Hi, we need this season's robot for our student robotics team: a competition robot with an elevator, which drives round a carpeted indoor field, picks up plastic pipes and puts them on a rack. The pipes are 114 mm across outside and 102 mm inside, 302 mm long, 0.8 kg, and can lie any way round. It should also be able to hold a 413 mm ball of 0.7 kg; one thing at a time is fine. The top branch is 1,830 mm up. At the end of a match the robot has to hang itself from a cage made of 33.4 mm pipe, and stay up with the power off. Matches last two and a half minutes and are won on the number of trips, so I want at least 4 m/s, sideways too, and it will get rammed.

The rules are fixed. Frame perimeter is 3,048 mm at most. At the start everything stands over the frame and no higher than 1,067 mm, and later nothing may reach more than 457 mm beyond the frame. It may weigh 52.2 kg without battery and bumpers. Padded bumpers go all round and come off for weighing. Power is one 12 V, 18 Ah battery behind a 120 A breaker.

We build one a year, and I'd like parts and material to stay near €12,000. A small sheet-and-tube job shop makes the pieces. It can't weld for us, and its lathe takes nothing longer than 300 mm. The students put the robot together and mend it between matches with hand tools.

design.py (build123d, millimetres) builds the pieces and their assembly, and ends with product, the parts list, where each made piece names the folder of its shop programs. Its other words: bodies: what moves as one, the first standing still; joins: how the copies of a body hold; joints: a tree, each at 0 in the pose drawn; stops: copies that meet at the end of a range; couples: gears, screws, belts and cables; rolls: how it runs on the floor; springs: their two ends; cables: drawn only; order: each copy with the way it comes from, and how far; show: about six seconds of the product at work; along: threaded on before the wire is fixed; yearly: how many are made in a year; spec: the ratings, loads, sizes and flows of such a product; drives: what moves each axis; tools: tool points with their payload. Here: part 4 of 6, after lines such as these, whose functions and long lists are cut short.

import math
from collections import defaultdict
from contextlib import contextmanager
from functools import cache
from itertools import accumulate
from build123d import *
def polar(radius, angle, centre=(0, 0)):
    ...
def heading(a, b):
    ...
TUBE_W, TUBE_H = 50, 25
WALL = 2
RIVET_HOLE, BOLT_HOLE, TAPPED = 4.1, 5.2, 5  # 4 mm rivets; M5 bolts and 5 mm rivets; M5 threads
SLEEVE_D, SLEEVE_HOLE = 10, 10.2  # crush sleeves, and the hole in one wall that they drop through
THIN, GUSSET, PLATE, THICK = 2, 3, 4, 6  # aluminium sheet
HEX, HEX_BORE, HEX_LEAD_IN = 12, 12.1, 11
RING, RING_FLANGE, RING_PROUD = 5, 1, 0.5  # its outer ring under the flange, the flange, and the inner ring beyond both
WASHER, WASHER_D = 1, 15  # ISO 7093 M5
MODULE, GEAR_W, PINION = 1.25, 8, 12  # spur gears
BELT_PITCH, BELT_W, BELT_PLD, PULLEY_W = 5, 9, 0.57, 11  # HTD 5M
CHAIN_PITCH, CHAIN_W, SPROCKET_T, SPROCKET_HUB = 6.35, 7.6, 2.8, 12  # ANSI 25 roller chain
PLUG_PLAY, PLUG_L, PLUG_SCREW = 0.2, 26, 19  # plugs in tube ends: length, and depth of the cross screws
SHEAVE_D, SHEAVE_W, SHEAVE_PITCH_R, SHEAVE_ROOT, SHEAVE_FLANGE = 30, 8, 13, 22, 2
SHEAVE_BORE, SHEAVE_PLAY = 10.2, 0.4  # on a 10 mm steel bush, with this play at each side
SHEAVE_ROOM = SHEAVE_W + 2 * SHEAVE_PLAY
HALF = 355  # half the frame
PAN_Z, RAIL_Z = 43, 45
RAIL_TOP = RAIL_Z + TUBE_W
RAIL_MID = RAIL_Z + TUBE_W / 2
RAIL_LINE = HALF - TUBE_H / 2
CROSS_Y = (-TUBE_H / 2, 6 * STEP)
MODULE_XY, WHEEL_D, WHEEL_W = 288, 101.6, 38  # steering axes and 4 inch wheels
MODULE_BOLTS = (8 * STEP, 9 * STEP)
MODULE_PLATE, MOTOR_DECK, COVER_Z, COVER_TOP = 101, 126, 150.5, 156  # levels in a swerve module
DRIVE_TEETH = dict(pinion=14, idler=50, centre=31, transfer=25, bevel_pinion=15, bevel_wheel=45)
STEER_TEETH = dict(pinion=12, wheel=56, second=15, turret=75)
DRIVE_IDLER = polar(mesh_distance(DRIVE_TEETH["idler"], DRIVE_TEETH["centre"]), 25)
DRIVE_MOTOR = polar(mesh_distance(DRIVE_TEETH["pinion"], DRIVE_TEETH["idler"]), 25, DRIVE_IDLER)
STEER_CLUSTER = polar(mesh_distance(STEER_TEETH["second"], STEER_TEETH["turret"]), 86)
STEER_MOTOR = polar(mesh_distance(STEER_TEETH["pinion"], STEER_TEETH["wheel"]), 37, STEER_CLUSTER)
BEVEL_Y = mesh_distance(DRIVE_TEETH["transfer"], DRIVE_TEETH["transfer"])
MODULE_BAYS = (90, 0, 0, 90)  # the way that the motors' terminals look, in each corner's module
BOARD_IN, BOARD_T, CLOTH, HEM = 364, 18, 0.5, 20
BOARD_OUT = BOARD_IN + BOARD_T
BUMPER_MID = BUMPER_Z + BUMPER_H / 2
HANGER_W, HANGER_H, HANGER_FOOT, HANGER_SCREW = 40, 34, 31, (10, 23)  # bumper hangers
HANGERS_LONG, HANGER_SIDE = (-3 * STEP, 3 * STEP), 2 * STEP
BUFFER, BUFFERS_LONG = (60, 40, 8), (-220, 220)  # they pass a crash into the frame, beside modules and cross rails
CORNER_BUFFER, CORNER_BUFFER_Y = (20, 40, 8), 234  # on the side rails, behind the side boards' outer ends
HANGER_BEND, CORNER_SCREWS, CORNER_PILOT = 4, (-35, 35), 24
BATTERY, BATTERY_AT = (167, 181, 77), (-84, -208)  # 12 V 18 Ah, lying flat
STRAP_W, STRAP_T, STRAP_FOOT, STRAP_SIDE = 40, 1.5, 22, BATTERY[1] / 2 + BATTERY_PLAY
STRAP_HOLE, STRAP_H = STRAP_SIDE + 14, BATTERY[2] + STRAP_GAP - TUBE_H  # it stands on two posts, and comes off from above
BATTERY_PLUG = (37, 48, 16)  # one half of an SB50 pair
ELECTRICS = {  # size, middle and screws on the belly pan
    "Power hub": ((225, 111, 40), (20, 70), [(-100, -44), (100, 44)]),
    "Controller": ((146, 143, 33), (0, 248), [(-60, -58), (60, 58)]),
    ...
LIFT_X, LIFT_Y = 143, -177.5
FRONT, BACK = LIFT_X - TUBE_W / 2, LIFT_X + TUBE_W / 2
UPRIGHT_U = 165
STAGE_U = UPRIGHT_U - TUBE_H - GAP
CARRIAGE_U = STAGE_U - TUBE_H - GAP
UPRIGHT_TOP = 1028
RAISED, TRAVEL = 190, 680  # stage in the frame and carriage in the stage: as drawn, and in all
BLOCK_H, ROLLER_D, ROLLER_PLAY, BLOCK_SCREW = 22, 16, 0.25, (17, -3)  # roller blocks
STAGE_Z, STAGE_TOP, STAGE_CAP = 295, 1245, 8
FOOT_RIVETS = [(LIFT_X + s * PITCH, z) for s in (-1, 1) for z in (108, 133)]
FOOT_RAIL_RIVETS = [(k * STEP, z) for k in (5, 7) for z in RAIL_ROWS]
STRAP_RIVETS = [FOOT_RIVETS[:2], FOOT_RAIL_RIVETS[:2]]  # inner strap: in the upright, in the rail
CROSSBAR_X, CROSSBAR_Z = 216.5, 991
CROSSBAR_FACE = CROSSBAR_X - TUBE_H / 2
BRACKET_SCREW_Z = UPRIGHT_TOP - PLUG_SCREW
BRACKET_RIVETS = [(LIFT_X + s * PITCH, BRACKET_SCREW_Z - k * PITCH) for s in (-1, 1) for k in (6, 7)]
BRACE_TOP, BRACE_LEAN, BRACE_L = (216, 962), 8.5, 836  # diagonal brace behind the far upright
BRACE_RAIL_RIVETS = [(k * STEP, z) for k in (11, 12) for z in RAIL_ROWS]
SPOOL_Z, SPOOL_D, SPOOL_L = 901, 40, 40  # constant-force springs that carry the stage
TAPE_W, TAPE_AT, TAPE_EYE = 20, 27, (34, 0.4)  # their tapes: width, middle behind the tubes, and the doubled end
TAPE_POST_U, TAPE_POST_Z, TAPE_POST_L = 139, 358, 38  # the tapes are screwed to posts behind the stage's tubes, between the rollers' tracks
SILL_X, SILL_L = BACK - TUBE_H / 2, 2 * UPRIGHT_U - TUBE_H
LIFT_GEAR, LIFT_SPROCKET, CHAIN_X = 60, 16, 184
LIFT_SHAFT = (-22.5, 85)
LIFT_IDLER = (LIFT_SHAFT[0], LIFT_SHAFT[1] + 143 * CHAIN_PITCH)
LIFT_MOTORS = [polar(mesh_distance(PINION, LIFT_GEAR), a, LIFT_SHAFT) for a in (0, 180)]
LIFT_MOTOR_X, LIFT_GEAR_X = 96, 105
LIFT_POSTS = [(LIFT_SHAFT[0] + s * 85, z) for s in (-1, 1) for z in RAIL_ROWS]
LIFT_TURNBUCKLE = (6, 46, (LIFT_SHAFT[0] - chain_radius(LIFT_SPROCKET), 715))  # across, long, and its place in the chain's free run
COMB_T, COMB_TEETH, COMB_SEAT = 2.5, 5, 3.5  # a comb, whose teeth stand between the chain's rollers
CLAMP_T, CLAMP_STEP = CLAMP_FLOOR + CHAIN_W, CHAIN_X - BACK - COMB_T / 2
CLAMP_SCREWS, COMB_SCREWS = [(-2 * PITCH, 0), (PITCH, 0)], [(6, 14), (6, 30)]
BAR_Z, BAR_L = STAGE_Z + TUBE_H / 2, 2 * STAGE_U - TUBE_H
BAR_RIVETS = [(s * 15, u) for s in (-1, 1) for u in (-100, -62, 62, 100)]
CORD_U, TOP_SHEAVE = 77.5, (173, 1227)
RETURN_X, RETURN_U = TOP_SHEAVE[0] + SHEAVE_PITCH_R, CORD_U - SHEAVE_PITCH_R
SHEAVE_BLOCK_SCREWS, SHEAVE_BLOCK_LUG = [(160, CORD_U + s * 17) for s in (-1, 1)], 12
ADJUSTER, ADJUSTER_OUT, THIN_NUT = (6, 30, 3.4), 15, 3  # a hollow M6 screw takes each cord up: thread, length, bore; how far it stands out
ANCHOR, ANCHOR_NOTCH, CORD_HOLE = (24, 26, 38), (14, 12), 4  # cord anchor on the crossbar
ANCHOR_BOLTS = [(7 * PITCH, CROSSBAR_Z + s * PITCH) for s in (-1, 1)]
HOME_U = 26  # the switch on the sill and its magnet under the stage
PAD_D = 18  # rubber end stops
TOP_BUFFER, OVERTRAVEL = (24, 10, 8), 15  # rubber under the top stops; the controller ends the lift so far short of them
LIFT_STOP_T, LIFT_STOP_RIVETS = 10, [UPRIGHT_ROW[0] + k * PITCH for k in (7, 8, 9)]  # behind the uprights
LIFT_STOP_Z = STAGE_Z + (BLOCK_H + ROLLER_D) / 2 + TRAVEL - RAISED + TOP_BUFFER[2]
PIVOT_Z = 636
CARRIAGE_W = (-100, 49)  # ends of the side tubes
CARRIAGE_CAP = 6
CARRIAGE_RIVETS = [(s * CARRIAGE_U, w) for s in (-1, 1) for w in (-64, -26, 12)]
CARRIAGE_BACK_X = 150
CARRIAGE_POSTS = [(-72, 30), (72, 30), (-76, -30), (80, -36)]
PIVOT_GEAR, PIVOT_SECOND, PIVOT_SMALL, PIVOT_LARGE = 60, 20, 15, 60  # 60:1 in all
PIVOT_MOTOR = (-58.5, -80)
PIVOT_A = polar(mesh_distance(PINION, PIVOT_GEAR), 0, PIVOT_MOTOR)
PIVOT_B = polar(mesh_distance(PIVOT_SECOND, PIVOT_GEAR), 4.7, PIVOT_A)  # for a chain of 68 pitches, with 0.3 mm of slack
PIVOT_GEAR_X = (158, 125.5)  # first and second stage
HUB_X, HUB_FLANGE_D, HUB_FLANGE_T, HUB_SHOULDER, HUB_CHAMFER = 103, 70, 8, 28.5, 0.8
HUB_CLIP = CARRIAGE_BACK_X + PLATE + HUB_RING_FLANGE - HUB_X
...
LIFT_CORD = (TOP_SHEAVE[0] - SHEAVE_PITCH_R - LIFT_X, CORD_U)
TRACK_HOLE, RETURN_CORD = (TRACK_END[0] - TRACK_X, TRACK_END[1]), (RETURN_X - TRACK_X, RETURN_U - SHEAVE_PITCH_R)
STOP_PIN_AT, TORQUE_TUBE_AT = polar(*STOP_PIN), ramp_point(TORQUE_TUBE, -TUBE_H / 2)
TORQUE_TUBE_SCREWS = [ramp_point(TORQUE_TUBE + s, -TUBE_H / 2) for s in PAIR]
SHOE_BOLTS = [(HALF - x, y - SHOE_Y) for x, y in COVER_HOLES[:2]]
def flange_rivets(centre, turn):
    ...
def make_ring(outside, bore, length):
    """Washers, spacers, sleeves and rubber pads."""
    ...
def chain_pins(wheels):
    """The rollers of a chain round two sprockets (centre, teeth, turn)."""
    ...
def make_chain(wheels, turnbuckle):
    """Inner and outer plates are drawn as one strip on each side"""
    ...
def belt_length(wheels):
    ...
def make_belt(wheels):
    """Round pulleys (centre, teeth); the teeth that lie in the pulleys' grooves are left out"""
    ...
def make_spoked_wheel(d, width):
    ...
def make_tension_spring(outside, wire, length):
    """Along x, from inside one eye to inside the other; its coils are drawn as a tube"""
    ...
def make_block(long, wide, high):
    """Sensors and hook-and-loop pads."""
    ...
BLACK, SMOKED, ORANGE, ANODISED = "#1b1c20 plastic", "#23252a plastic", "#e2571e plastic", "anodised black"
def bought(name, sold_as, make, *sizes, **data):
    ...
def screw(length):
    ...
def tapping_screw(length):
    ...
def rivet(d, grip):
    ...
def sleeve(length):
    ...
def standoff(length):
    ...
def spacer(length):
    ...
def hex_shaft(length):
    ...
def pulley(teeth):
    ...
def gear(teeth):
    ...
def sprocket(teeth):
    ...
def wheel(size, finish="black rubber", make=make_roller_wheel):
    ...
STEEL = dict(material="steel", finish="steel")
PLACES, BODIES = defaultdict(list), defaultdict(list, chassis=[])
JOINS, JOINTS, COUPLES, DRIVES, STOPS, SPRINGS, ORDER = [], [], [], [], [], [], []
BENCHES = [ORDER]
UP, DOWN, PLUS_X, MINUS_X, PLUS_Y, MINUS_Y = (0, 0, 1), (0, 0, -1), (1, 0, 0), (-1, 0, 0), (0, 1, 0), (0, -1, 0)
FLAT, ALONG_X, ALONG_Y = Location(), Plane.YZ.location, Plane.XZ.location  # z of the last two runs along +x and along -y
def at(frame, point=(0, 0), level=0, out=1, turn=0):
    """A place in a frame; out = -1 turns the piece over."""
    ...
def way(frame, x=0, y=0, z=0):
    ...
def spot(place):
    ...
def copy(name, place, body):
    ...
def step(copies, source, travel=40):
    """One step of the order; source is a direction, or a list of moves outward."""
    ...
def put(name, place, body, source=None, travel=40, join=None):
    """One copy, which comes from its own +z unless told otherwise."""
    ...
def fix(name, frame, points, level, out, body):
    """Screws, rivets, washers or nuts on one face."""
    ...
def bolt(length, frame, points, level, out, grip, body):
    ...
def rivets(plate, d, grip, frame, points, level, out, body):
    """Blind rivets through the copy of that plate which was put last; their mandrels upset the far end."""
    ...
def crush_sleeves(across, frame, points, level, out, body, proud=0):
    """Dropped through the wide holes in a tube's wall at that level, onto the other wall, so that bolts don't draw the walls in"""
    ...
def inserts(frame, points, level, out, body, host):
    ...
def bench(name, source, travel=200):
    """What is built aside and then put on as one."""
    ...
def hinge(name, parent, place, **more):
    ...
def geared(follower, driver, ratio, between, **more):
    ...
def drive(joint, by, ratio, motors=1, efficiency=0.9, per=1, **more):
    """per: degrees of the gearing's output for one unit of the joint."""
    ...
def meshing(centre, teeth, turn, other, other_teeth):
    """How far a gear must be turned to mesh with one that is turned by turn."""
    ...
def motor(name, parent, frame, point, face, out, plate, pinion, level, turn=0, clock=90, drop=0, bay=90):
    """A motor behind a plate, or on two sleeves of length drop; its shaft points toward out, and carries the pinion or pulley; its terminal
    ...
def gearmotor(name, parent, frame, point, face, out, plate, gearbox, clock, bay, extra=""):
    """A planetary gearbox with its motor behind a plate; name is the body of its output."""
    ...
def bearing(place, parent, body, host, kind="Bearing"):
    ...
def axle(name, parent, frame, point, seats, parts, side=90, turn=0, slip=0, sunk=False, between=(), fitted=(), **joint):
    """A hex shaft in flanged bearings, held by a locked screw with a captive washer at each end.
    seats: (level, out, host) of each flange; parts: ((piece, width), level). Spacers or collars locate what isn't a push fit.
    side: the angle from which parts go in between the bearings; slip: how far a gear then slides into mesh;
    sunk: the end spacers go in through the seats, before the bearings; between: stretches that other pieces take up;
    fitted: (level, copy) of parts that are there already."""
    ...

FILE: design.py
def loop(name, sold_as, make, sizes, place, body, driver, followers, **data):
    """A belt or chain; driver and followers are (joint, copy)."""
    band = copy(bought(name, sold_as, make, *sizes, **data), place, body)
    BENCHES[-1].append({"put": [band], "in_place": "wound"})  # a chain is closed in place; a belt goes in with its pulleys, ahead of their shafts
    COUPLES.extend({"follows": joint, "drive": driver[0], "between": [wheel_, driver[1]], "belt": band} for joint, wheel_ in followers)
    return band


def belt(name, frame, level, body, wheels, driver, *followers):
    return loop(name, f"toothed belt HTD 5M, 9 wide, {round(belt_length(wheels) / BELT_PITCH)} teeth", make_belt, [wheels], at(frame, level=level), body, driver, followers,
                material="rubber", finish="black rubber", flexible=True)


def chain(name, frame, level, body, wheels, driver, *followers, turnbuckle=None):
    sold_as = f"roller chain ANSI 25, {len(chain_pins(wheels))} pitches" + (" long, closed by an in-line turnbuckle" if turnbuckle else "")
    return loop(name, sold_as, make_chain, [wheels, turnbuckle], at(frame, level=level), body, driver, followers, material="steel", finish="dark grey steel")


def cord_adjuster(place, body):
    """Half screwed into the face at that place, and locked; screwed out, it takes its cord up."""
    with bench(f"adjuster {len(PLACES['Cord adjuster']) + 1}", way(place, z=1), ADJUSTER[1]):
        put("Cord adjuster", at(place, level=ADJUSTER_OUT + THIN_NUT), body)
        put("Thin nut", place, body, way(place, z=-1), ADJUSTER[1])


def tension_spring(name, size, frame, level, body, start, end):
    """Hooked round two pins (body, centre, radius); size: outside, wire, free length, N/mm."""
    outside, wire, free, rate = size
    angle = heading(start[1], end[1])
    ends = [polar(-start[2], angle, start[1]), polar(end[2], angle, end[1])]
    bought(name, f"tension spring {wire:g} x {outside:g}, free length {free:g}, {rate:g} N/mm", make_tension_spring, outside, wire, round(math.dist(*ends), 2), material="spring steel", finish="zinc steel")
    new = copy(name, at(frame, ends[0], level, turn=angle), body)
    SPRINGS.append({"copy": new, "from": [start[0], spot(at(frame, ends[0], level))], "to": [end[0], spot(at(frame, ends[1], level))]})
    return new


def roller_block(u, z, out, toward, body):
    """In the end of an elevator tube at u; toward: the side on which the tube that it runs on lies."""
    place = Plane((LIFT_X, LIFT_Y + u, z), (out * toward, 0, 0), (0, 0, out)).location
    return step([copy("Roller block", place, body), copy("Block rollers", place, body)], (0, 0, out), 260 if body == "chassis" else 40)[0]


def sheave(name, parent, place, source, bush=SHEAVE_ROOM):
    """Turns on a steel bush, which its bolt clamps; its cord turns it."""
    with bench(name, source, 40):
        put(bought(f"Sheave bush {bush:g}", f"steel spacer 10 x 5.2 x {bush:g}", make_ring, 10, BOLT_HOLE, bush, **STEEL), at(place, level=-bush / 2), parent)
        put("Sheave", at(place, level=-SHEAVE_W / 2), name)
        for out in (-1, 1) if bush > SHEAVE_ROOM else ():
            ring = bought("Sheave spacer", "nylon spacer 14 x 10.2 x 8.1", make_ring, 14, SHEAVE_BORE, (bush - SHEAVE_ROOM) / 2, material="PA6", finish=BLACK)
            put(ring, at(place, level=out * SHEAVE_ROOM / 2, out=out), parent)
    hinge(name, parent, place)


def rubber_pad(high, point, z, body, host):
    name = bought(f"Rubber stop {high:g}", f"self-adhesive rubber buffer {PAD_D} x {high:g}", make_ring, PAD_D, 0, high, material="rubber", finish="black rubber")
    return put(name, at(FLAT, point, z), body, join=(host, "glue"))


def hook_and_loop(long, wide, place, host, finish="black fabric"):
    name = bought(f"Hook and loop {long}x{wide}", f"self-adhesive hook-and-loop pad {long} x {wide}", make_block, wide, long, PANEL_PAD, material="PA6", finish=finish)
    return put(name, place, "chassis", join=(host, "glue"))


# ---------------------------------------------------------------- chassis
LIFT = Pos(0, LIFT_Y, 0) * ALONG_X
CARRIAGE = Pos(0, LIFT_Y, PIVOT_Z) * ALONG_X
ARM = CARRIAGE * Rot(0, 0, ARM_TILT)
INTAKE = Pos(0, *INTAKE_AT) * ALONG_X
BED = Pos(PIPE_X, 0, 0)
CLIMBER = Pos(HINGE[0], CROSS_Y[0], HINGE[1]) * ALONG_Y
MAST = Pos(HINGE[0], CROSS_Y[0], HINGE[1]) * Rot(0, -CLIMB_LEAN, 0)
STRAP_FACES = {-1: (HALF - TUBE_H - GUSSET, -1), 1: (TUBE_H + GUSSET, 1)}  # inside the near and the far upright
STRAP_TOP = RAIL_Z + TUBE_H + STRAP_H + STRAP_T
PLUG_Z = STRAP_TOP + PANEL_PAD
CORNERS, ROLLING = ("front left", "front right", "rear right", "rear left"), []


def swerve_module(corner, turn, bay):
    steer, roll = f"steer {corner}", f"wheel {corner}"
    bevel, centre, idler, cluster, drive_rotor, steer_rotor = (f"{part} {corner}" for part in ("bevel", "centre gear", "drive idler", "cluster", "drive rotor", "steering rotor"))
    frame = Rot(0, 0, turn) * Pos(-MODULE_XY, -MODULE_XY, 0)
    fork = frame * Rot(0, 0, 90 - turn)  # all wheels point along y
    hub = fork * Pos(0, 0, WHEEL_D / 2) * Rot(-90, 0, 0)
    c = {key: copy(name, place, body) for key, name, place, body in [
        ("frame", "Module frame", frame, "chassis"), ("cover", "Module cover", frame, "chassis"), ("bearing", "Module bearing", frame, "chassis"),
        ("encoder", "Module encoder", at(frame, level=COVER_Z - 5), "chassis"), (steer, "Module fork", fork, steer), (roll, "Module wheel", hub, roll), ("tread", "Module tread", hub, roll),
        (bevel, "Bevel shaft", at(fork, (0, BEVEL_Y)), bevel), (centre, "Centre gear", frame, centre), (idler, "Drive idler", at(frame, DRIVE_IDLER), idler),
        (cluster, "Steering cluster", at(frame, STEER_CLUSTER), cluster), ("drive motor", "Module motor", at(frame, DRIVE_MOTOR, MOTOR_DECK, turn=bay - 90), "chassis"),
        ("steering motor", "Module motor", at(frame, STEER_MOTOR, MOTOR_DECK, turn=bay - 90), "chassis"), (drive_rotor, "Drive rotor", at(frame, DRIVE_MOTOR, MOTOR_DECK), drive_rotor),
        (steer_rotor, "Steering rotor", at(frame, STEER_MOTOR, MOTOR_DECK), steer_rotor)]}
    step(list(c.values()), UP, 130)
    hinge(steer, "chassis", at(frame, level=RAIL_TOP + 3))
    hinge(roll, steer, hub)
    hinge(bevel, steer, at(fork, (0, BEVEL_Y), MODULE_PLATE))
    for body, point in ((centre, (0, 0)), (idler, DRIVE_IDLER), (cluster, STEER_CLUSTER), (drive_rotor, DRIVE_MOTOR), (steer_rotor, STEER_MOTOR)):
        hinge(body, "chassis", at(frame, point, MOTOR_DECK))
    d, s = DRIVE_TEETH, STEER_TEETH
    trains = {roll: [(bevel, d["bevel_wheel"] / d["bevel_pinion"]), (centre, -1), (idler, -d["centre"] / d["idler"]), (drive_rotor, -d["idler"] / d["pinion"])],
              steer: [(cluster, -s["turret"] / s["second"]), (steer_rotor, -s["wheel"] / s["pinion"])]}
    for joint, train in trains.items():
        for driver, (follower, ratio) in zip([joint] + [body for body, _ in train], train):
            geared(follower, driver, ratio, [c[follower], c[driver]], unit=True)
        drive(joint, [c["drive motor" if joint == roll else "steering motor"], c[train[-1][0]]], math.prod(ratio for _, ratio in train))
    ROLLING.append([roll, c["tread"]])


def build_chassis():
    put("Belly pan", at(FLAT, level=PAN_Z), "chassis")
    for k in range(4):
        side = Rot(0, 0, 90 * k) * Pos(0, -RAIL_LINE)
        rail = put("Frame rail", side * Pos(0, 0, RAIL_MID) * ALONG_X, "chassis", UP, 70)
        crush_sleeves(TUBE_W, side, both([(x, 0) for x in (*MODULE_BOLTS, HANGER_SIDE if k % 2 else HANGERS_LONG[1])]), RAIL_TOP, 1, "chassis")
        for s in (-1, 1) if k % 2 else ():
            put("Corner buffer", at(side * ALONG_Y, (s * CORNER_BUFFER_Y, RAIL_MID), TUBE_H / 2), "chassis", join=(rail, "glue"))
    for y in CROSS_Y:
        put("Cross rail", Pos(0, y, RAIL_MID) * ALONG_X, "chassis", UP, 70)
    for level, out in STRAP_FACES.values():
        put("Upright strap", at(ALONG_Y, level=level - GUSSET * (out > 0)), "chassis", (0, -out, 0))
        rivets("Upright strap", 5, GUSSET + WALL, ALONG_Y, STRAP_RIVETS[1], level, out, "chassis")
    with bench("lift gearbox", UP, 100):
        sill = put("Sill", Pos(SILL_X, LIFT_Y, RAIL_MID) * ALONG_Y, "chassis")
        crush_sleeves(TUBE_H, LIFT, LIFT_POSTS, BACK, 1, "chassis")
        build_lift_gearbox()
    rivets("Belly pan", 5, THIN + WALL, FLAT, PAN_RIVETS, PAN_Z, -1, "chassis")
    over = Pos(0, 0, GUSSET) * Rot(0, 180, 0)
    for name, holes, place, thick in (("Front rail gusset", TIE_RIVETS[0], FLAT, GUSSET), ("Sill gusset", SILL_TIE_RIVETS, FLAT, THIN), ("Rear rail gusset", TIE_RIVETS[1], FLAT, GUSSET),
                                      ("Rear rail gusset", [(-x, y) for x, y in TIE_RIVETS[1]], over, GUSSET)):
        put(name, Pos(0, 0, RAIL_TOP) * place, "chassis", UP)
        rivets(name, 5, thick + WALL, FLAT, holes, RAIL_TOP + thick, 1, "chassis")
    for u in (-1, 1):
        stop = rubber_pad(STAGE_Z - GUSSET - RAISED - RAIL_TOP, (SILL_X, LIFT_Y + u * 81), RAIL_TOP, "chassis", sill)
    STOPS.append({"joint": "lift", "at": -RAISED, "between": ["Stage sole-1", stop]})
    put("Home sensor", Pos(SILL_X, LIFT_Y + HOME_U, RAIL_TOP) * Rot(0, 0, 90), "chassis", join=(sill, "glue"))
    posts = step([copy(standoff(TUBE_H), at(FLAT, p, RAIL_Z), "chassis") for p in PAN_BATTERY_STOPS + PAN_STRAP_BOLTS], UP, 130)
    fix(screw(12), FLAT, PAN_BATTERY_STOPS + PAN_STRAP_BOLTS, PAN_Z, -1, "chassis")
    for post, p in zip(posts, PAN_BATTERY_STOPS):
        put("Stop hose", at(FLAT, p, RAIL_Z), "chassis", join=(post, "press"))
    build_climber_post()
    build_intake_drive()
    for k, corner in enumerate(CORNERS):
        swerve_module(corner, 90 * k, MODULE_BAYS[k])
    fix(screw(60), FLAT, PAN_MODULE_BOLTS, PAN_Z, -1, "chassis")
    for name, (_, middle, _) in ELECTRICS.items():
        put(name, at(FLAT, middle, RAIL_Z), "chassis", travel=130)
        fix(screw(10), FLAT, PAN_UNIT_SCREWS[name], PAN_Z, -1, "chassis")
    put("Battery", at(FLAT, BATTERY_AT, RAIL_Z), "chassis", travel=130)
    with bench("battery strap", UP, 130):
        strap = put("Battery strap", at(FLAT, BATTERY_AT, RAIL_Z + TUBE_H), "chassis")
        put("Battery pad", at(FLAT, BATTERY_AT, STRAP_TOP - STRAP_T, -1, 90), "chassis", join=(strap, "glue"))
        for s in (-1, 1):
            put("Strap liner", at(Pos(*BATTERY_AT) * ALONG_Y, (0, RAIL_Z + TUBE_H + STRAP_H / 2), s * STRAP_SIDE, -s), "chassis", travel=10, join=(strap, "glue"))
    fix(screw(10), FLAT, PAN_STRAP_BOLTS, RAIL_Z + TUBE_H + STRAP_T, 1, "chassis")
    return hook_and_loop(2 * BATTERY_PLUG[1], BATTERY_PLUG[0], at(FLAT, BATTERY_AT, STRAP_TOP), strap)


def plug_battery(pad):
    for s in (-1, 1):
        put("Battery plug", Pos(BATTERY_AT[0], BATTERY_AT[1] + s * BATTERY_PLUG[1] / 2, PLUG_Z), "chassis", join=(pad, "glue"))  # hook and loop

def build_bumper(half):
    """One C-shaped half; it drops over the frame and bolts to the rails."""
    turn = Rot(0, 0, 180 * half) * Pos(0, 0, BUMPER_MID)
    sides = {"Long": [turn * Rot(0, 0, -90) * ALONG_Y], "Side": [turn * ALONG_Y, turn * Rot(0, 180, 0) * ALONG_Y]}
    hangers = [Pos(x, -BOARD_IN) for x in HANGERS_LONG] + [Pos(s * BOARD_IN, -HANGER_SIDE) * Rot(0, 0, 90 * s) for s in (-1, 1)]
    hangers = [Rot(0, 0, 180 * half) * Pos(0, 0, RAIL_TOP) * place for place in hangers]
    with bench(f"bumper {half + 1}", UP, 160):
        boards = [(kind, place, put(f"{kind} board", place, "chassis", way(place, x=1))) for kind, places in sides.items() for place in places]
        fix(tapping_screw(38), sides["Long"][0] * ALONG_X, [(y, s * BOARD_MID) for y in CORNER_SCREWS for s in (-1, 1)], BOARD_OUT, 1, "chassis")
        pads = [put(f"{kind} pad", place, "chassis", way(place, x=1), 80, (board, "glue")) for kind, place, board in boards]
        for (kind, place, board), pad in zip(boards, pads):
            cover = copy(f"{kind} cover", place, "chassis")
            BENCHES[-1].append({"put": [cover], "in_place": "wound"})
            JOINS.append([cover, board, "glue"])
        for kind, place, board in boards:
            for along in BUFFERS_LONG if kind == "Long" else [HANGER_SIDE]:
                inside = Plane((place * Pos(BOARD_IN, 0, along)).position + (0, 0, RAIL_MID - BUMPER_MID), way(place, z=1), way(place, x=-1))
                put("Bumper buffer", inside.location, "chassis", join=(board, "glue"))
        for place in hangers:
            put("Bumper hanger", place, "chassis", way(place, y=1))
            fix(tapping_screw(16), place * ALONG_Y, [(s * HANGER_SCREW[0], HANGER_SCREW[1]) for s in (-1, 1)], -GUSSET, -1, "chassis")
    for place in hangers:
        bolt(65, place, [(0, BOARD_IN - RAIL_LINE)], GUSSET, 1, GUSSET + TUBE_W + THIN, "chassis")


# ---------------------------------------------------------------- elevator
LIFT_PER_MM = 360 / (LIFT_SPROCKET * CHAIN_PITCH)


def build_lift_gearbox():
    outer = put("Lift bearing plate", at(LIFT, level=BACK), "chassis")
    face = BACK - TUBE_H
    step([copy(standoff(face - LIFT_MOTOR_X - PLATE), at(LIFT, p, LIFT_MOTOR_X + PLATE), "chassis") for p in LIFT_POSTS], MINUS_X)
    fix(screw(40), LIFT, LIFT_POSTS, BACK + THICK, 1, "chassis")
    with bench("lift motors", MINUS_X, 60):
        inner = put("Lift motor plate", at(LIFT, level=LIFT_MOTOR_X), "chassis")
        motors = [motor(f"lift rotor {k}", "chassis", LIFT, point, LIFT_MOTOR_X, 1, PLATE, "Motor pinion", LIFT_GEAR_X, meshing(LIFT_SHAFT, LIFT_GEAR, 0, point, PINION))
                  for k, point in enumerate(LIFT_MOTORS, 1)]
    fix(screw(12), LIFT, LIFT_POSTS, LIFT_MOTOR_X, -1, "chassis")
    wheel_, _ = axle("lift shaft", "chassis", LIFT, LIFT_SHAFT, [(LIFT_MOTOR_X, -1, inner), (BACK + THICK, 1, outer)],
                     [(gear(LIFT_GEAR), LIFT_GEAR_X), (sprocket(LIFT_SPROCKET), CHAIN_X - SPROCKET_HUB / 2)], slip=GEAR_W + 1)
    for k, (by, pinion) in enumerate(motors, 1):
        geared(f"lift rotor {k}", "lift shaft", -LIFT_GEAR / PINION, [pinion, wheel_])
    drive("lift", by, LIFT_GEAR / PINION, motors=len(LIFT_MOTORS), per=LIFT_PER_MM)


def build_carriage():
    body, face, back = "carriage", FRONT - PLATE, CARRIAGE_BACK_X + PLATE
    front = put("Carriage front", at(CARRIAGE, level=face), body)
    for s in (-1, 1):
        put("Carriage tube", Pos(LIFT_X, LIFT_Y + s * CARRIAGE_U, PIVOT_Z), body, PLUS_X)
    rivets("Carriage front", 4, PLATE + WALL, CARRIAGE, CARRIAGE_RIVETS, face, -1, body)
    for s in (-1, 1):
        blocks = [roller_block(s * CARRIAGE_U, PIVOT_Z + w, out, s, body) for w, out in zip(CARRIAGE_W, (-1, 1))]
        fix(screw(10), ALONG_Y, [(LIFT_X + x, PIVOT_Z + w) for x in PAIR for w in CARRIAGE_SCREWS_W], -LIFT_Y - s * CARRIAGE_END, -s, body)
    top = PIVOT_Z + CARRIAGE_W[1] + BLOCK_H
    with bench("carriage cap", UP, 60):
        cap = put("Carriage cap", Pos(LIFT_X, LIFT_Y, top), body)
        cord_adjuster(at(Pos(LIFT_X, LIFT_Y), LIFT_CORD, top, -1), body)
    fix(screw(16), Pos(LIFT_X, LIFT_Y), CARRIAGE_CAP_SCREWS, top + CARRIAGE_CAP, 1, body)
    buffer = rubber_pad(TOP_BUFFER[2], (LIFT_X, LIFT_Y + CORD_U), top + CARRIAGE_CAP, body, cap)
    step([copy(standoff(CARRIAGE_BACK_X - FRONT), at(CARRIAGE, p, FRONT), body) for p in CARRIAGE_POSTS], PLUS_X)
    fix(screw(12), CARRIAGE, CARRIAGE_POSTS, face, -1, body)
    put("Lead clamp", at(CARRIAGE, LEAD_CLAMP, face - 5), body, MINUS_X)
    fix("Washer", CARRIAGE, [LEAD_CLAMP], face - 5, -1, body)
    bolt(20, CARRIAGE, [LEAD_CLAMP], face - 5 - WASHER, -1, 5 + WASHER + PLATE, body)
    with bench("carriage back", PLUS_X, 60):
        rear = put("Carriage back", at(CARRIAGE, level=CARRIAGE_BACK_X), body)
        put("Pivot encoder reader", at(CARRIAGE, (0, ENCODER_RING[0] / 2 + 6.5), back), body, join=(rear, "glue"))
        bracket = Pos(back, LIFT_Y, PIVOT_Z + TRACK_BOLTS[0][1] - TRACK_T / 2)
        put("Track bracket", bracket, body, PLUS_X)
        cord_adjuster(at(bracket, RETURN_CORD, TRACK_T), body)
        fix(screw(16), CARRIAGE, TRACK_BOLTS, CARRIAGE_BACK_X, -1, body)
    fix(screw(12), CARRIAGE, CARRIAGE_POSTS, back, 1, body)
    seats = [(face, -1, front), (back, 1, rear)]
    for level, out, host in seats:
        bearing(at(CARRIAGE, level=level, out=out), body, "arm", host, "Hub bearing")
    turn_a = meshing(PIVOT_B, PIVOT_GEAR, 0, PIVOT_A, PIVOT_SECOND)
    by, pinion = motor("pivot rotor", body, CARRIAGE, PIVOT_MOTOR, CARRIAGE_BACK_X, 1, PLATE, "Motor pinion", PIVOT_GEAR_X[0], meshing(PIVOT_A, PIVOT_GEAR, turn_a, PIVOT_MOTOR, PINION))
    third, small = axle("pivot second shaft", body, CARRIAGE, PIVOT_B, seats, [(gear(PIVOT_GEAR), PIVOT_GEAR_X[1]), (sprocket(PIVOT_SMALL), HUB_X - (SPROCKET_T + SPROCKET_HUB) / 2)], -90)
    first, second = axle("pivot first shaft", body, CARRIAGE, PIVOT_A, seats, [(gear(PIVOT_GEAR), PIVOT_GEAR_X[0]), (gear(PIVOT_SECOND), PIVOT_GEAR_X[1])], -90, turn_a, GEAR_W + 1)
    geared("pivot first shaft", "pivot second shaft", -PIVOT_GEAR / PIVOT_SECOND, [second, third])
    geared("pivot rotor", "pivot first shaft", -PIVOT_GEAR / PINION, [pinion, first])
    drive("arm", by, PIVOT_LARGE / PIVOT_SMALL * PIVOT_GEAR / PIVOT_SECOND * PIVOT_GEAR / PINION, efficiency=0.85)
    return small, blocks[0], buffer


def build_stage():
    body, centre = "stage", Pos(LIFT_X, LIFT_Y)
    put("Stage sole", at(centre, level=STAGE_Z - GUSSET), body)
    bar = put("Stage bar", Pos(LIFT_X, LIFT_Y, BAR_Z) * ALONG_Y, body, UP)
    crush_sleeves(TUBE_W, LIFT, [(u, BAR_Z) for u in BAR_BOLTS], BACK, 1, body)
    rivets("Stage sole", 4, GUSSET + WALL, centre, BAR_RIVETS, STAGE_Z - GUSSET, -1, body)
    put("Home magnet", at(centre, (8, HOME_U), STAGE_Z, -1), body, join=(bar, "glue"))
    for s in (-1, 1):
        with bench(f"stage side {(s + 3) // 2}", UP, 40):
            put("Stage tube", at(centre, (0, s * STAGE_U), turn=90 - 90 * s), body)
            post = (s * TAPE_POST_U, TAPE_POST_Z)
            crush_sleeves(TUBE_W, LIFT, [post], LIFT_X - s * TUBE_W / 2, -s, body)
            put("Tape post", at(LIFT, post, BACK, turn=90), body)
            fix(screw(60), LIFT, [post], FRONT, -1, body)
            roller_block(s * STAGE_U, STAGE_Z + BLOCK_H, -1, s, body)
            put("Tube plug", at(centre, (0, s * STAGE_U), STAGE_TOP), body)
            fix(screw(10), ALONG_Y, [(LIFT_X + x, STAGE_SCREWS_Z[0]) for x in PAIR], -LIFT_Y - s * (STAGE_END - TUBE_H), s, body)
            fix(screw(10), ALONG_Y, [(LIFT_X + x, STAGE_SCREWS_Z[1]) for x in PAIR], -LIFT_Y - s * STAGE_END, -s, body)
        low = PIVOT_Z + CARRIAGE_W[0] - BLOCK_H - RAISED
        stop = rubber_pad(low - STAGE_Z - TUBE_H, (LIFT_X, LIFT_Y + s * CARRIAGE_U), STAGE_Z + TUBE_H, body, bar)
    fix(screw(12), centre, SOLE_SCREWS, STAGE_Z - GUSSET, -1, body)
    put("Chain clamp", at(LIFT, (0, BAR_Z), BACK), body)
    fix(screw(60), LIFT, [(u, BAR_Z) for u in BAR_BOLTS], FRONT, -1, body)
    point, inner = (RETURN_U, BAR_Z), RETURN_X - SHEAVE_ROOM / 2 - WASHER
    crush_sleeves(TUBE_W, LIFT, [point], BACK, 1, body, inner - BACK)
    fix(screw(80), LIFT, [point], FRONT, -1, body)
    put("Washer", at(LIFT, point, inner), body)
    sheave("return sheave", body, at(LIFT, point, RETURN_X), PLUS_X)
    put("Washer", at(LIFT, point, RETURN_X + SHEAVE_ROOM / 2), body)
    fix("Lock nut", LIFT, [point], RETURN_X + SHEAVE_ROOM / 2 + WASHER, 1, body)
    with bench("carriage", UP, 760):
        small, block, buffer = build_carriage()
    for s in (-1, 1):
        fix(screw(10), ALONG_Y, [(LIFT_X + x, STAGE_SCREWS_Z[1]) for x in PAIR], -LIFT_Y - s * (STAGE_END - TUBE_H), s, body)
    put("Stage cap", at(centre, level=STAGE_TOP), body)
    fix(screw(20), centre, CAP_SCREWS, STAGE_TOP + STAGE_CAP, 1, body)
    top, screws = Pos(TOP_SHEAVE[0], LIFT_Y + CORD_U, TOP_SHEAVE[1]) * ALONG_Y, [(x, LIFT_Y + u) for x, u in SHEAVE_BLOCK_SCREWS]
    with bench("sheave block", PLUS_X, 60):
        hanger = put("Sheave block", top, body)
        sheave("top sheave", body, top, DOWN)
        bolt(25, top, [(0, 0)], 9, 1, 18, body)
    fix("Washer", FLAT, screws, STAGE_TOP - SHEAVE_BLOCK_LUG, -1, body)
    bolt(30, FLAT, screws, STAGE_TOP + STAGE_CAP, 1, STAGE_CAP + SHEAVE_BLOCK_LUG + WASHER, body)
    STOPS.append({"joint": "carriage", "at": -RAISED, "between": [block, stop]})
    STOPS.append({"joint": "carriage", "at": TRAVEL - RAISED, "between": [buffer, hanger]})
    return small


def build_elevator():
    body, faces = "chassis", {-1: HALF, 1: 0}  # the outer faces of the uprights, as levels along -y
    uprights = {}
    for s, face in faces.items():
        uprights[s] = put("Upright", Pos(LIFT_X, LIFT_Y + s * UPRIGHT_U) * Rot(0, 0, 90 + 90 * s), body, UP)
        crush_sleeves(TUBE_W, LIFT, [(s * UPRIGHT_U, SPOOL_Z)], LIFT_X - s * TUBE_W / 2, -s, body)
        put("Upright foot", at(ALONG_Y, level=face - GUSSET * (s > 0)), body, [[0, 4 * s, 0], [0, 0, 130]])
        rivets("Upright foot", 5, GUSSET + WALL, ALONG_Y, FOOT_RIVETS + FOOT_RAIL_RIVETS, face - s * GUSSET, -s, body)
        JOINS.extend([new, uprights[s], "stake"] for new in fix(rivet(5, GUSSET + WALL), ALONG_Y, STRAP_RIVETS[0], *STRAP_FACES[s], body))
    with bench("stage", UP, 800):
        small = build_stage()
    for s in faces:
        roller_block(s * UPRIGHT_U, UPRIGHT_TOP, 1, -s, body)
        stop = put("Lift stop", at(LIFT, (s * UPRIGHT_U, 0), BACK), body)
        stop = put("Top buffer", Pos(BACK + LIFT_STOP_T / 2, LIFT_Y + s * UPRIGHT_U, LIFT_STOP_Z) * Rot(180, 0, 90), body, join=(stop, "glue"))
        rivets("Lift stop", 5, LIFT_STOP_T + WALL, LIFT, [(s * UPRIGHT_U, z) for z in LIFT_STOP_RIVETS], BACK + LIFT_STOP_T, 1, body)
        spool = at(LIFT, (s * UPRIGHT_U, SPOOL_Z), BACK)
        step([copy("Spring spool", spool, body), copy("Spring roll", spool, body)], PLUS_X)
        fix("Washer", LIFT, [(s * UPRIGHT_U, SPOOL_Z)], FRONT, -1, body)
        fix(screw(60), LIFT, [(s * UPRIGHT_U, SPOOL_Z)], FRONT - WASHER, -1, body)
        eye = Plane((BACK + TAPE_AT, LIFT_Y + s * (TAPE_POST_U + HEX / 2), TAPE_POST_Z), (-s, 0, 0), (0, s, 0)).location
        put("Spring eye", eye, "stage", travel=10)
        fix("Shaft screw", eye, [(0, 0)], TAPE_EYE[1], 1, "stage")
    STOPS.append({"joint": "lift", "at": TRAVEL - RAISED, "between": ["Block rollers-2", stop]})
    fix(screw(8), LIFT, [(s * UPRIGHT_U, BRACKET_SCREW_Z) for s in faces], FRONT, -1, body)
    with bench("crossbar", PLUS_X, 60):
        put("Crossbar", Pos(CROSSBAR_X, LIFT_Y, CROSSBAR_Z) * ALONG_Y, body)
        crush_sleeves(TUBE_H, LIFT, ANCHOR_BOLTS, CROSSBAR_FACE, -1, body)
        for s in faces:
            put("Tube plug", Plane((CROSSBAR_X, LIFT_Y + s * CROSSBAR_END, CROSSBAR_Z), UP, (0, s, 0)).location, body)
        fix(screw(10), LIFT, [(s * (CROSSBAR_END - PLUG_SCREW), CROSSBAR_Z + z) for s in faces for z in PAIR], CROSSBAR_FACE + TUBE_H, 1, body)
        put("Cord anchor", at(LIFT, (0, CROSSBAR_Z), CROSSBAR_FACE - ANCHOR[0]), body, MINUS_X)
        idler, _ = step([copy("Idler sprocket", at(LIFT, LIFT_IDLER, CHAIN_X - SPROCKET_HUB / 2), "lift idler"), copy("Idler sprocket stud", at(LIFT, LIFT_IDLER, CROSSBAR_FACE, -1), body)], MINUS_X)
        fix(screw(35), LIFT, ANCHOR_BOLTS, CROSSBAR_FACE + TUBE_H, 1, body)
        fix("Shaft screw", LIFT, [LIFT_IDLER], CROSSBAR_FACE + TUBE_H, 1, body)
    for (s, face), name in zip(faces.items(), ("Near bracket", "Far bracket")):
        put(name, at(ALONG_Y, level=face - GUSSET * (s > 0)), body, (0, s, 0))
        fix(screw(12), ALONG_Y, BRACKET_SCREWS, face - s * GUSSET, -s, body)
        rivets(name, 4, GUSSET + WALL, ALONG_Y, BRACKET_RIVETS, face - s * GUSSET, -s, body)
    lean = Pos(BRACE_TOP[0], CROSS_Y[0], BRACE_TOP[1]) * Rot(0, -BRACE_LEAN, 0)
    brace = put("Brace", lean, body, PLUS_X)
    crush_sleeves(TUBE_H, ALONG_Y, [brace_point(LAMP_BOLT)], 0, -1, body)
    rivets("Far bracket", 4, GUSSET + WALL, ALONG_Y, BRACE_TOP_RIVETS, -GUSSET, -1, body)
    for level, out in ((TUBE_H, 1), (-GUSSET, -1)):
        put("Brace foot", at(ALONG_Y, level=level), body, [[0, -4 * out, 0], [0, 0, 150]])
        rivets("Brace foot", 4, GUSSET + WALL, ALONG_Y, BRACE_END_RIVETS, level + GUSSET * (out > 0), out, body)
        rivets("Brace foot", 5, GUSSET + WALL, ALONG_Y, BRACE_RAIL_RIVETS, level + GUSSET * (out > 0), out, body)
    x, z = brace_point(LAMP_BOLT)
    with bench("lamp", PLUS_Y, 40):
        inserts(ALONG_Y, [(x, z)], 0, 1, body, put("Lamp bracket", Pos(x, 0, z), body))
        put("Status lamp", Pos(*LAMP_AT, z + LAMP_SHELF / 2), body)
        put("Lamp nut", at(FLAT, LAMP_AT, z - LAMP_SHELF / 2, -1), body)
    fix(screw(35), ALONG_Y, [(x, z)], TUBE_H, 1, body)
    hinge("lift idler", body, at(LIFT, LIFT_IDLER, CHAIN_X))
    drive_sprocket = f"Sprocket {LIFT_SPROCKET}T-1"
    lift_chain = chain("Lift chain", LIFT, CHAIN_X, body, ((LIFT_SHAFT, LIFT_SPROCKET, 0), (LIFT_IDLER, LIFT_SPROCKET, 0)), ("lift shaft", drive_sprocket), ("lift idler", idler),
                       turnbuckle=LIFT_TURNBUCKLE)
    comb = put("Chain comb", at(LIFT, (0, BAR_Z), BACK + CLAMP_STEP), "stage", [[0, 8, 0], [20, 0, 0]])
    fix(screw(12), at(LIFT, (0, BAR_Z)), COMB_SCREWS, BACK + CLAMP_STEP + COMB_T, 1, "stage")
    for name, parent, moves in (("lift", "chassis", "stage"), ("carriage", "stage", "carriage")):
        JOINTS.insert(0, {"name": name, "type": "slide", "on": parent, "moves": moves, "at": [LIFT_X, LIFT_Y, PIVOT_Z], "axis": UP, "range": [-RAISED, TRAVEL - RAISED],
                          "after": {"arm": -180}})  # the controller swings the arm up before it lowers the lift
    geared("lift shaft", "lift", LIFT_PER_MM, [drive_sprocket, comb], belt=lift_chain)
    COUPLES.append({"follows": "carriage", "drive": "lift", "ratio": 1, "cable": True})  # cascade rigging
    return small, uprights[-1], brace, lean


# ---------------------------------------------------------------- arm
def build_arm_frame():
    body, upright = "arm", ARM * ALONG_X.inverse()
    middle = (LEFT_X + RIGHT_X + TUBE_H) / 2
    put("Right arm tube", upright * Pos(RIGHT_X + TUBE_H / 2), body)
    crush_sleeves(TUBE_H, ARM, HUB_BOLTS + PINCH_BOLTS, RIGHT_X + TUBE_H, 1, body)
    plate = put("Spigot plate", at(ARM, level=RIGHT_X + TUBE_H), body)
    put("Grommet", at(ARM, level=RIGHT_X + TUBE_H), body, join=(plate, "press"))
    put("Spigot", at(ARM, level=SPIGOT_X), body)
    plate = put("Spigot plate", at(ARM, level=HUB_X - SPROCKET_T, out=-1), body, PLUS_X)
    put("Grommet", at(ARM, level=HUB_X - SPROCKET_T, out=-1), body, PLUS_X, join=(plate, "press"))
    large = put("Pivot sprocket", at(ARM, level=HUB_X - SPROCKET_T), body)
    put("Pivot hub", at(ARM, level=HUB_X), body)
    fix(screw(110), ARM, HUB_BOLTS, RIGHT_X, -1, body)
    for w in RUNG_W:
        put("Arm rung", at(ARM, (0, w), middle), body, MINUS_X)
    put("Left arm tube", upright * Pos(LEFT_X + TUBE_H / 2), body, MINUS_X)
    crush_sleeves(TUBE_H, ARM, UPPER_BOLTS + LOWER_BOLTS + [BELT_IDLER], LEFT_X, -1, body)
    crush_sleeves(TUBE_H, ARM, MOUNT_SCREWS, LEFT_X + TUBE_H, 1, body)
    reach = (RUNG_L + TUBE_H) / 2
    for face in (0, 180):
        frame = upright * Pos(middle) * Rot(0, 0, face) * ALONG_Y
        for name, holes, w in (("Corner gusset", ELL_RIVETS, RUNG_W[0]), ("Tee gusset", TEE_RIVETS, RUNG_W[1])):
            for out, place in ((1, at(frame, (-reach, w), TUBE_W / 2)), (-1, at(frame, (reach, w), TUBE_W / 2 + THIN, -1, 180))):
                put(name, place, body, way(frame, z=1))
                rivets(name, 4, THIN + WALL, place, holes, THIN * (out > 0), out, body)
    return large


def build_grippers():
    body, inside, right = "arm", LEFT_X + TUBE_H, RIGHT_X + TUBE_H
    far, near = LEFT_X - CLAW_T, LEFT_X - 2 * CLAW_T - CLAW_GAP
    outer_belt, gears, inner_belt, lower_belt = near - 14.5, near + CLAW_T + RING_PROUD, far - RING_PROUD - PULLEY_W, LEFT_X - 10 - PULLEY_W
    motor_belt, pinch_belt, knee_belt = MOUNT_X - 18, right + PINCH_T + 3.5, LEFT_X + RING_PROUD
    proud = RING_FLANGE + RING_PROUD
    elbow_turn = meshing(ELBOW_IN, CLAW_GEAR, 0, ELBOW_OUT, CLAW_GEAR)

    def belt_first(name, level, source, *shafts):
        """A post stands inside this belt, so that belt and pulleys go in before the second plate; shafts: (joint, centre, turn)."""
        pulleys = [(joint, put(pulley(ROLLER_PULLEY)[0], at(ARM, p, level, turn=turn), joint, source)) for joint, p, turn in shafts]
        belt(name, ARM, level, body, tuple((p, ROLLER_PULLEY) for _, p, _ in shafts), *pulleys)
        return [[(level, new)] for _, new in pulleys]

    upper_far = put("Upper claw", at(ARM, level=far), body, MINUS_X)
    on_elbow, on_upper = belt_first("Upper roller belt", inner_belt, MINUS_X, ("elbow out", ELBOW_OUT, elbow_turn), ("upper ball roller", UPPER_ROLLER, 0))
    step([copy(standoff(CLAW_GAP), at(ARM, p, near + CLAW_T), body) for p in UPPER_BOLTS + [UPPER_POST]], MINUS_X)
    upper_near = put("Upper claw", at(ARM, level=near), body, MINUS_X)
    fix(screw(12), ARM, UPPER_BOLTS, near, -1, body)
    fix(screw(40), ARM, UPPER_BOLTS, inside, 1, body)
    with bench("gripper motor", way(ARM, x=1), 90):
        inserts(ARM, MOUNT_SCREWS, inside, -1, body, put("Motor mount", at(ARM, level=inside), body))
        by, pinion = motor("gripper rotor", body, ARM, (0, 0), MOUNT_X, -1, PLATE, "Motor pulley", motor_belt, clock=0, bay=-90)
    fix(screw(35), ARM, MOUNT_SCREWS, LEFT_X, -1, body)
    lower_near = put("Lower claw", at(ARM, level=far), body, MINUS_X)
    on_knee, on_lower = belt_first("Lower roller belt", knee_belt, PLUS_X, ("knee", KNEE, 0), ("lower ball roller", LOWER_ROLLER, 0))
    put(standoff(TUBE_H), at(ARM, LOWER_POST, LEFT_X), body)
    lower_far = put("Lower claw", at(ARM, level=inside), body)
    bolt(45, ARM, LOWER_BOLTS, far, -1, TUBE_H + 2 * CLAW_T, body)
    for point, low, high in ((UPPER_POST, near, LEFT_X), (LOWER_POST, far, inside + CLAW_T)):
        fix(screw(12), ARM, [point], low, -1, body)
        fix(screw(12), ARM, [point], high, 1, body)
    idler, _ = step([copy("Idler pulley", at(ARM, BELT_IDLER, lower_belt), "belt idler"), copy("Idler pulley stud", at(ARM, BELT_IDLER, LEFT_X, -1), body)], MINUS_X)
    fix(screw(35), ARM, [BELT_IDLER], inside, 1, body)
    hinge("belt idler", body, at(ARM, BELT_IDLER, lower_belt))
    crush_sleeves(TUBE_H, ARM, JACK_BOLTS, right, 1, body, JACK_BRACKET_X - right)
    bracket = put("Jack bracket", at(ARM, level=JACK_BRACKET_X), body)
    bolt(60, ARM, JACK_BOLTS, JACK_BRACKET_X + GUSSET, 1, JACK_BRACKET_X + GUSSET - RIGHT_X, body)
    pinch_near, pinch_far = (put("Pinch plate", at(ARM, level=x), body, source) for x, source in ((RIGHT_X - PINCH_T, MINUS_X), (right, PLUS_X)))
    fix("Washer", ARM, PINCH_BOLTS, RIGHT_X - PINCH_T, -1, body)
    bolt(40, ARM, PINCH_BOLTS, RIGHT_X - PINCH_T - WASHER, -1, TUBE_H + 2 * PINCH_T + WASHER, body)
    step([copy(standoff(TUBE_H), at(ARM, p, RIGHT_X), body) for p in PINCH_POSTS], MINUS_Y, 70)
    fix(screw(12), ARM, PINCH_POSTS, RIGHT_X - PINCH_T, -1, body)
    fix(screw(12), ARM, PINCH_POSTS, right + PINCH_T, 1, body)
    put("Pipe sensor", at(ARM, (-66, -330), right, -1, 20), body, [[-2, 0, 0], [0, -110, 0]], join=(pinch_far, "glue"))

    upper, lower = [(near, -1, upper_near), (LEFT_X, 1, upper_far)], [(far, -1, lower_near), (inside + CLAW_T, 1, lower_far)]
    pinch = [(RIGHT_X - PINCH_T, -1, pinch_near), (right + PINCH_T, 1, pinch_far)]
    outboard = lambda piece, seats: [(piece, seats[0][0] - proud - piece[1]), (piece, seats[1][0] + proud)]
    to_upper, to_lower, large, to_pinch = axle("jackshaft", body, ARM, JACK, [*upper, (JACK_BRACKET_X + GUSSET, 1, bracket)], [
        (pulley(JACK_SMALL), outer_belt), (pulley(JACK_SMALL), lower_belt), (pulley(JACK_LARGE), motor_belt), (pulley(JACK_SMALL), pinch_belt)], 180)
    turned_gear, _ = axle("elbow out", body, ARM, ELBOW_OUT, upper, [(gear(CLAW_GEAR), gears), (pulley(ROLLER_PULLEY), inner_belt)], heading(ELBOW_IN, ELBOW_OUT), elbow_turn, fitted=on_elbow)
    elbow_pulley, elbow_gear = axle("elbow in", body, ARM, ELBOW_IN, upper, [(pulley(ELBOW), outer_belt), (gear(CLAW_GEAR), gears)], heading(ELBOW_OUT, ELBOW_IN))
    axle("upper ball roller", body, ARM, UPPER_ROLLER, upper, [(pulley(ROLLER_PULLEY), inner_belt), *outboard(wheel(BALL_WHEEL), upper)], 0, fitted=on_upper)
    knee_in, _ = axle("knee", body, ARM, KNEE, lower, [(pulley(ELBOW), lower_belt), (pulley(ROLLER_PULLEY), knee_belt)], -90, fitted=on_knee)
    axle("lower ball roller", body, ARM, LOWER_ROLLER, lower, [(pulley(ROLLER_PULLEY), knee_belt), *outboard(wheel(BALL_WHEEL), lower)], 0, fitted=on_lower)
    pinch_gears = pinch[0][0] + RING + RING_PROUD
    inner = pinch[1][0] - RING - RING_PROUD - PULLEY_W
    pinch_in, pinch_out = axle("pinch shaft", body, ARM, PINCH_IN, pinch, [(pulley(ELBOW), pinch_belt), (pulley(ROLLER_PULLEY), inner)], 180)
    top_pulley, top_gear, *_ = axle("pinch roller", body, ARM, PINCH_TOP, pinch, [(pulley(ROLLER_PULLEY), inner), (gear(PINCH_GEAR), pinch_gears),
                                                                                *outboard(wheel(PINCH_WHEEL, "#b9bcc0 rubber", make_spoked_wheel), pinch)], 0)
    keel_gear, *_ = axle("keel roller", body, ARM, PINCH_KEEL, pinch, [(gear(KEEL_GEAR), pinch_gears), *outboard(wheel(KEEL_WHEEL), pinch)], -90, meshing(PINCH_TOP, PINCH_GEAR, 0, PINCH_KEEL, KEEL_GEAR))

    belt("Gripper motor belt", ARM, motor_belt, body, (((0, 0), PINION), (JACK, JACK_LARGE)), ("jackshaft", large), ("gripper rotor", pinion))
    belt("Elbow belt", ARM, outer_belt, body, ((JACK, JACK_SMALL), (ELBOW_IN, ELBOW)), ("jackshaft", to_upper), ("elbow in", elbow_pulley))
    belt("Knee belt", ARM, lower_belt, body, ((JACK, JACK_SMALL), (BELT_IDLER, IDLER_PULLEY), (KNEE, ELBOW), (BELT_IDLER, IDLER_PULLEY)), ("jackshaft", to_lower), ("knee", knee_in), ("belt idler", idler))
    belt("Pinch belt", ARM, pinch_belt, body, ((JACK, JACK_SMALL), (PINCH_IN, ELBOW)), ("jackshaft", to_pinch), ("pinch shaft", pinch_in))
    belt("Pinch roller belt", ARM, inner, body, ((PINCH_IN, ROLLER_PULLEY), (PINCH_TOP, ROLLER_PULLEY)), ("pinch shaft", pinch_out), ("pinch roller", top_pulley))
    geared("elbow out", "elbow in", -1, [turned_gear, elbow_gear])
    geared("keel roller", "pinch roller", -PINCH_GEAR / KEEL_GEAR, [keel_gear, top_gear])
    drive("jackshaft", by, JACK_LARGE / PINION)


def build_arm(small):
    with bench("arm", MINUS_X, 70):
        large = build_arm_frame()
        build_grippers()
    put("Circlip", at(ARM, level=HUB_X + HUB_CLIP + 0.05), "arm", travel=10)
    put("Pivot encoder ring", at(ARM, level=HUB_X + ENCODER_RING[2]), "arm", travel=12, join=("Pivot hub-1", "clamp"))
    hinge("arm", "carriage", at(CARRIAGE, level=LIFT_X), range=ARM_RANGE, after={"lift": 60})  # the lift first takes claw and pipe out of the roller bed
    chain("Pivot chain", CARRIAGE, HUB_X - SPROCKET_T / 2, "carriage", (((0, 0), PIVOT_LARGE, ARM_TILT), (PIVOT_B, PIVOT_SMALL, 0)), ("arm", large), ("pivot second shaft", small))

# ---------------------------------------------------------------- intake and roller bed
def build_intake_drive():
    face = TUBE_H - HALF
    with bench("intake drive", UP, 120):
        put("Gearbox plate", at(INTAKE, level=face), "chassis")
        by, _ = gearmotor("intake drive", "chassis", INTAKE, INTAKE_DRIVE, face + PLATE, -1, PLATE, INTAKE_GEARBOX, 45, 180)
        end = face + PLATE - INTAKE_GEARBOX[2]
        put(sprocket(INTAKE_SMALL)[0], at(INTAKE, INTAKE_DRIVE, end), "intake drive", MINUS_X)
        fix("Shaft screw", INTAKE, [INTAKE_DRIVE], end, -1, "intake drive")
    rivets("Gearbox plate", 5, PLATE + WALL, INTAKE, GEARBOX_RIVETS, face + PLATE, 1, "chassis")
    drive("intake", by, INTAKE_GEARBOX[0] * INTAKE_LARGE / INTAKE_SMALL, efficiency=0.85)


def build_intake_trusses():
    seats = []
    for s in (-1, 1):
        level = lambda inner, thick: inner if s > 0 else -inner - thick
        shoe = Pos(s * HALF, SHOE_Y, COVER_TOP) * Rot(0, 0, 90 + 90 * s)
        put("Truss shoe", shoe, "chassis")
        fix(screw(20), shoe, SHOE_BOLTS, SHOE[2], 1, "chassis")
        with bench(f"truss {(s + 3) // 2}", (s, 0, 0), 40):
            truss = put("Intake truss", at(INTAKE, level=level(HALF, GUSSET)), "chassis")
            step([copy(sleeve(TRUSS_GAP), at(INTAKE, p, level(HALF - TRUSS_GAP, TRUSS_GAP)), "chassis") for p in TRUSS_POSTS], (-s, 0, 0))
            put("Truss doubler", at(INTAKE, level=level(HALF - TRUSS_GAP - GUSSET, GUSSET)), "chassis", (-s, 0, 0))
            put("Stop pin", at(INTAKE, STOP_PIN_AT, s * HALF, -s), "chassis")
            fix(screw(16), INTAKE, [STOP_PIN_AT], s * (HALF + GUSSET), s, "chassis")
            rivets("Intake truss", 5, TRUSS_GAP + 2 * GUSSET, INTAKE, TRUSS_POSTS, s * (HALF + GUSSET), s, "chassis")
        rivets("Intake truss", 5, GUSSET + WALL, INTAKE, TRUSS_RAIL_RIVETS, s * (HALF + GUSSET), s, "chassis")
        fix(screw(12), shoe * ALONG_X, [(y, SHOE[2] / 2) for y in SHOE_SCREWS], -GUSSET, -1, "chassis")
        seats.append((s * (HALF + GUSSET), s, truss))
    return seats


def build_intake_side(s, side):
    """The pivot's hub, the front roller's link and the small plates, on one side plate."""
    body, face, link_face, outward = "intake", SIDE_X + SIDE_T, LINK_X + SIDE_T, (s, 0, 0)
    level = lambda inner, thick: inner if s > 0 else -inner - thick
    hub_face, disc_face, shaft = face + GUSSET, SPROCKET_T / 2 - INTAKE_CHAIN_X, at(INTAKE, turn=FLAP_TURN)
    fix(screw(16), INTAKE, TORQUE_TUBE_SCREWS, s * face, s, body)
    hub = put("Intake hub", at(INTAKE, level=level(face, GUSSET)), body, outward)
    rivets("Intake hub", 5, SIDE_T + GUSSET, INTAKE, [INTAKE_HUB_RIVET] + (motor_bolts(INTAKE_MOTOR) if s < 0 else []), s * hub_face, s, body)
    bearing(at(shaft, level=s * hub_face, out=s), body, "pivot roller", hub)
    put(spacer(round(disc_face - hub_face - 2 * (RING_FLANGE + RING_PROUD), 1)), at(shaft, level=s * (hub_face + RING_FLANGE + RING_PROUD), out=s), "pivot roller")
    step([copy(sleeve(round(disc_face - hub_face - SPROCKET_T * (s < 0), 1)), at(INTAKE, p, s * hub_face, s), body) for p in INTAKE_HUB_BOLTS], outward)
    if s < 0:
        put("Intake sprocket", at(INTAKE, level=-disc_face), body, outward)
    with bench(f"stop disc {(s + 3) // 2}", outward, 20):
        stop = put("Stop disc", at(INTAKE, level=level(disc_face, THICK)), body)
        bearing(at(shaft, level=s * disc_face, out=-s), body, "pivot roller", stop)
    STOPS.extend({"joint": body, "at": angle, "between": [stop, f"Stop pin-{(s + 3) // 2}"]} for angle in INTAKE_RANGE)
    fix("Washer", INTAKE, INTAKE_HUB_BOLTS, s * SIDE_X, -s, body)
    fix(screw(25), INTAKE, INTAKE_HUB_BOLTS, s * (SIDE_X - WASHER), -s, body)
    put("Deflector", at(INTAKE, level=level(SIDE_X - PLATE, PLATE)), body, (-s, 0, 0))
    rivets("Deflector", 4, SIDE_T + PLATE, INTAKE, DEFLECTOR_RIVETS, s * face, s, body)
    link = put("Intake link", at(INTAKE, level=level(LINK_X, SIDE_T)), "links", outward)
    bush = put("Link bush", at(INTAKE, STAR_ROLLER, s * SIDE_X, s), body, join=(side, "press"))
    pin = put(sleeve(SIDE_T + 2 * LINK_PLAY), at(INTAKE, LINK_STOP, s * face, s), body)
    fix("Washer", INTAKE, [LINK_STOP], s * (link_face + LINK_PLAY), s, body)
    bolt(20, INTAKE, [LINK_STOP], s * (link_face + LINK_PLAY + WASHER), s, BUSH_L + WASHER, body)
    if s > 0:
        STOPS.extend({"joint": "links", "at": angle, "between": [link, pin]} for angle in (0, FLOAT))
    seats = [(s * (SIDE_X + BUSH_L + BUSH_FLANGE[1]), s, bush)]
    for centre, turn, under, carrier in ((FEED_ROLLER, 0, face, body), (FRONT_ROLLER, FRONT_FLANGE_TURN, link_face, "links")):
        seats.append((s * (under + THIN), s, put("Bearing flange", at(INTAKE, centre, s * under, s, turn), carrier)))
        rivets("Bearing flange", 4, THIN + SIDE_T, INTAKE, flange_rivets(centre, turn), s * (under + THIN), s, carrier)
    return seats


def build_link_springs():
    body, post = "intake", SIDE_X - SPRING_POST_L
    with bench("link tie", PLUS_Y, 140):
        put(hex_shaft(2 * LINK_X), at(INTAKE, LINK_TIE, -LINK_X), "links")
        for s in (-1, 1):
            step([tension_spring("Link spring", LINK_SPRING, INTAKE, s * LINK_SPRING_X, "links", ("links", LINK_TIE, HEX / math.sqrt(3)), (body, SPRING_POST, SLEEVE_D / 2))], (s, 0, 0), 50)
    for s in (-1, 1):
        fix(screw(16), INTAKE, [LINK_TIE], s * (LINK_X + SIDE_T), s, "links")
        put(standoff(SPRING_POST_L), at(INTAKE, SPRING_POST, s * SIDE_X, -s), body)
        for level, out in ((SIDE_X + SIDE_T, s), (post, -s)):
            fix("Washer", INTAKE, [SPRING_POST], s * level, out, body)
            fix(screw(16), INTAKE, [SPRING_POST], s * level + out * WASHER, out, body)
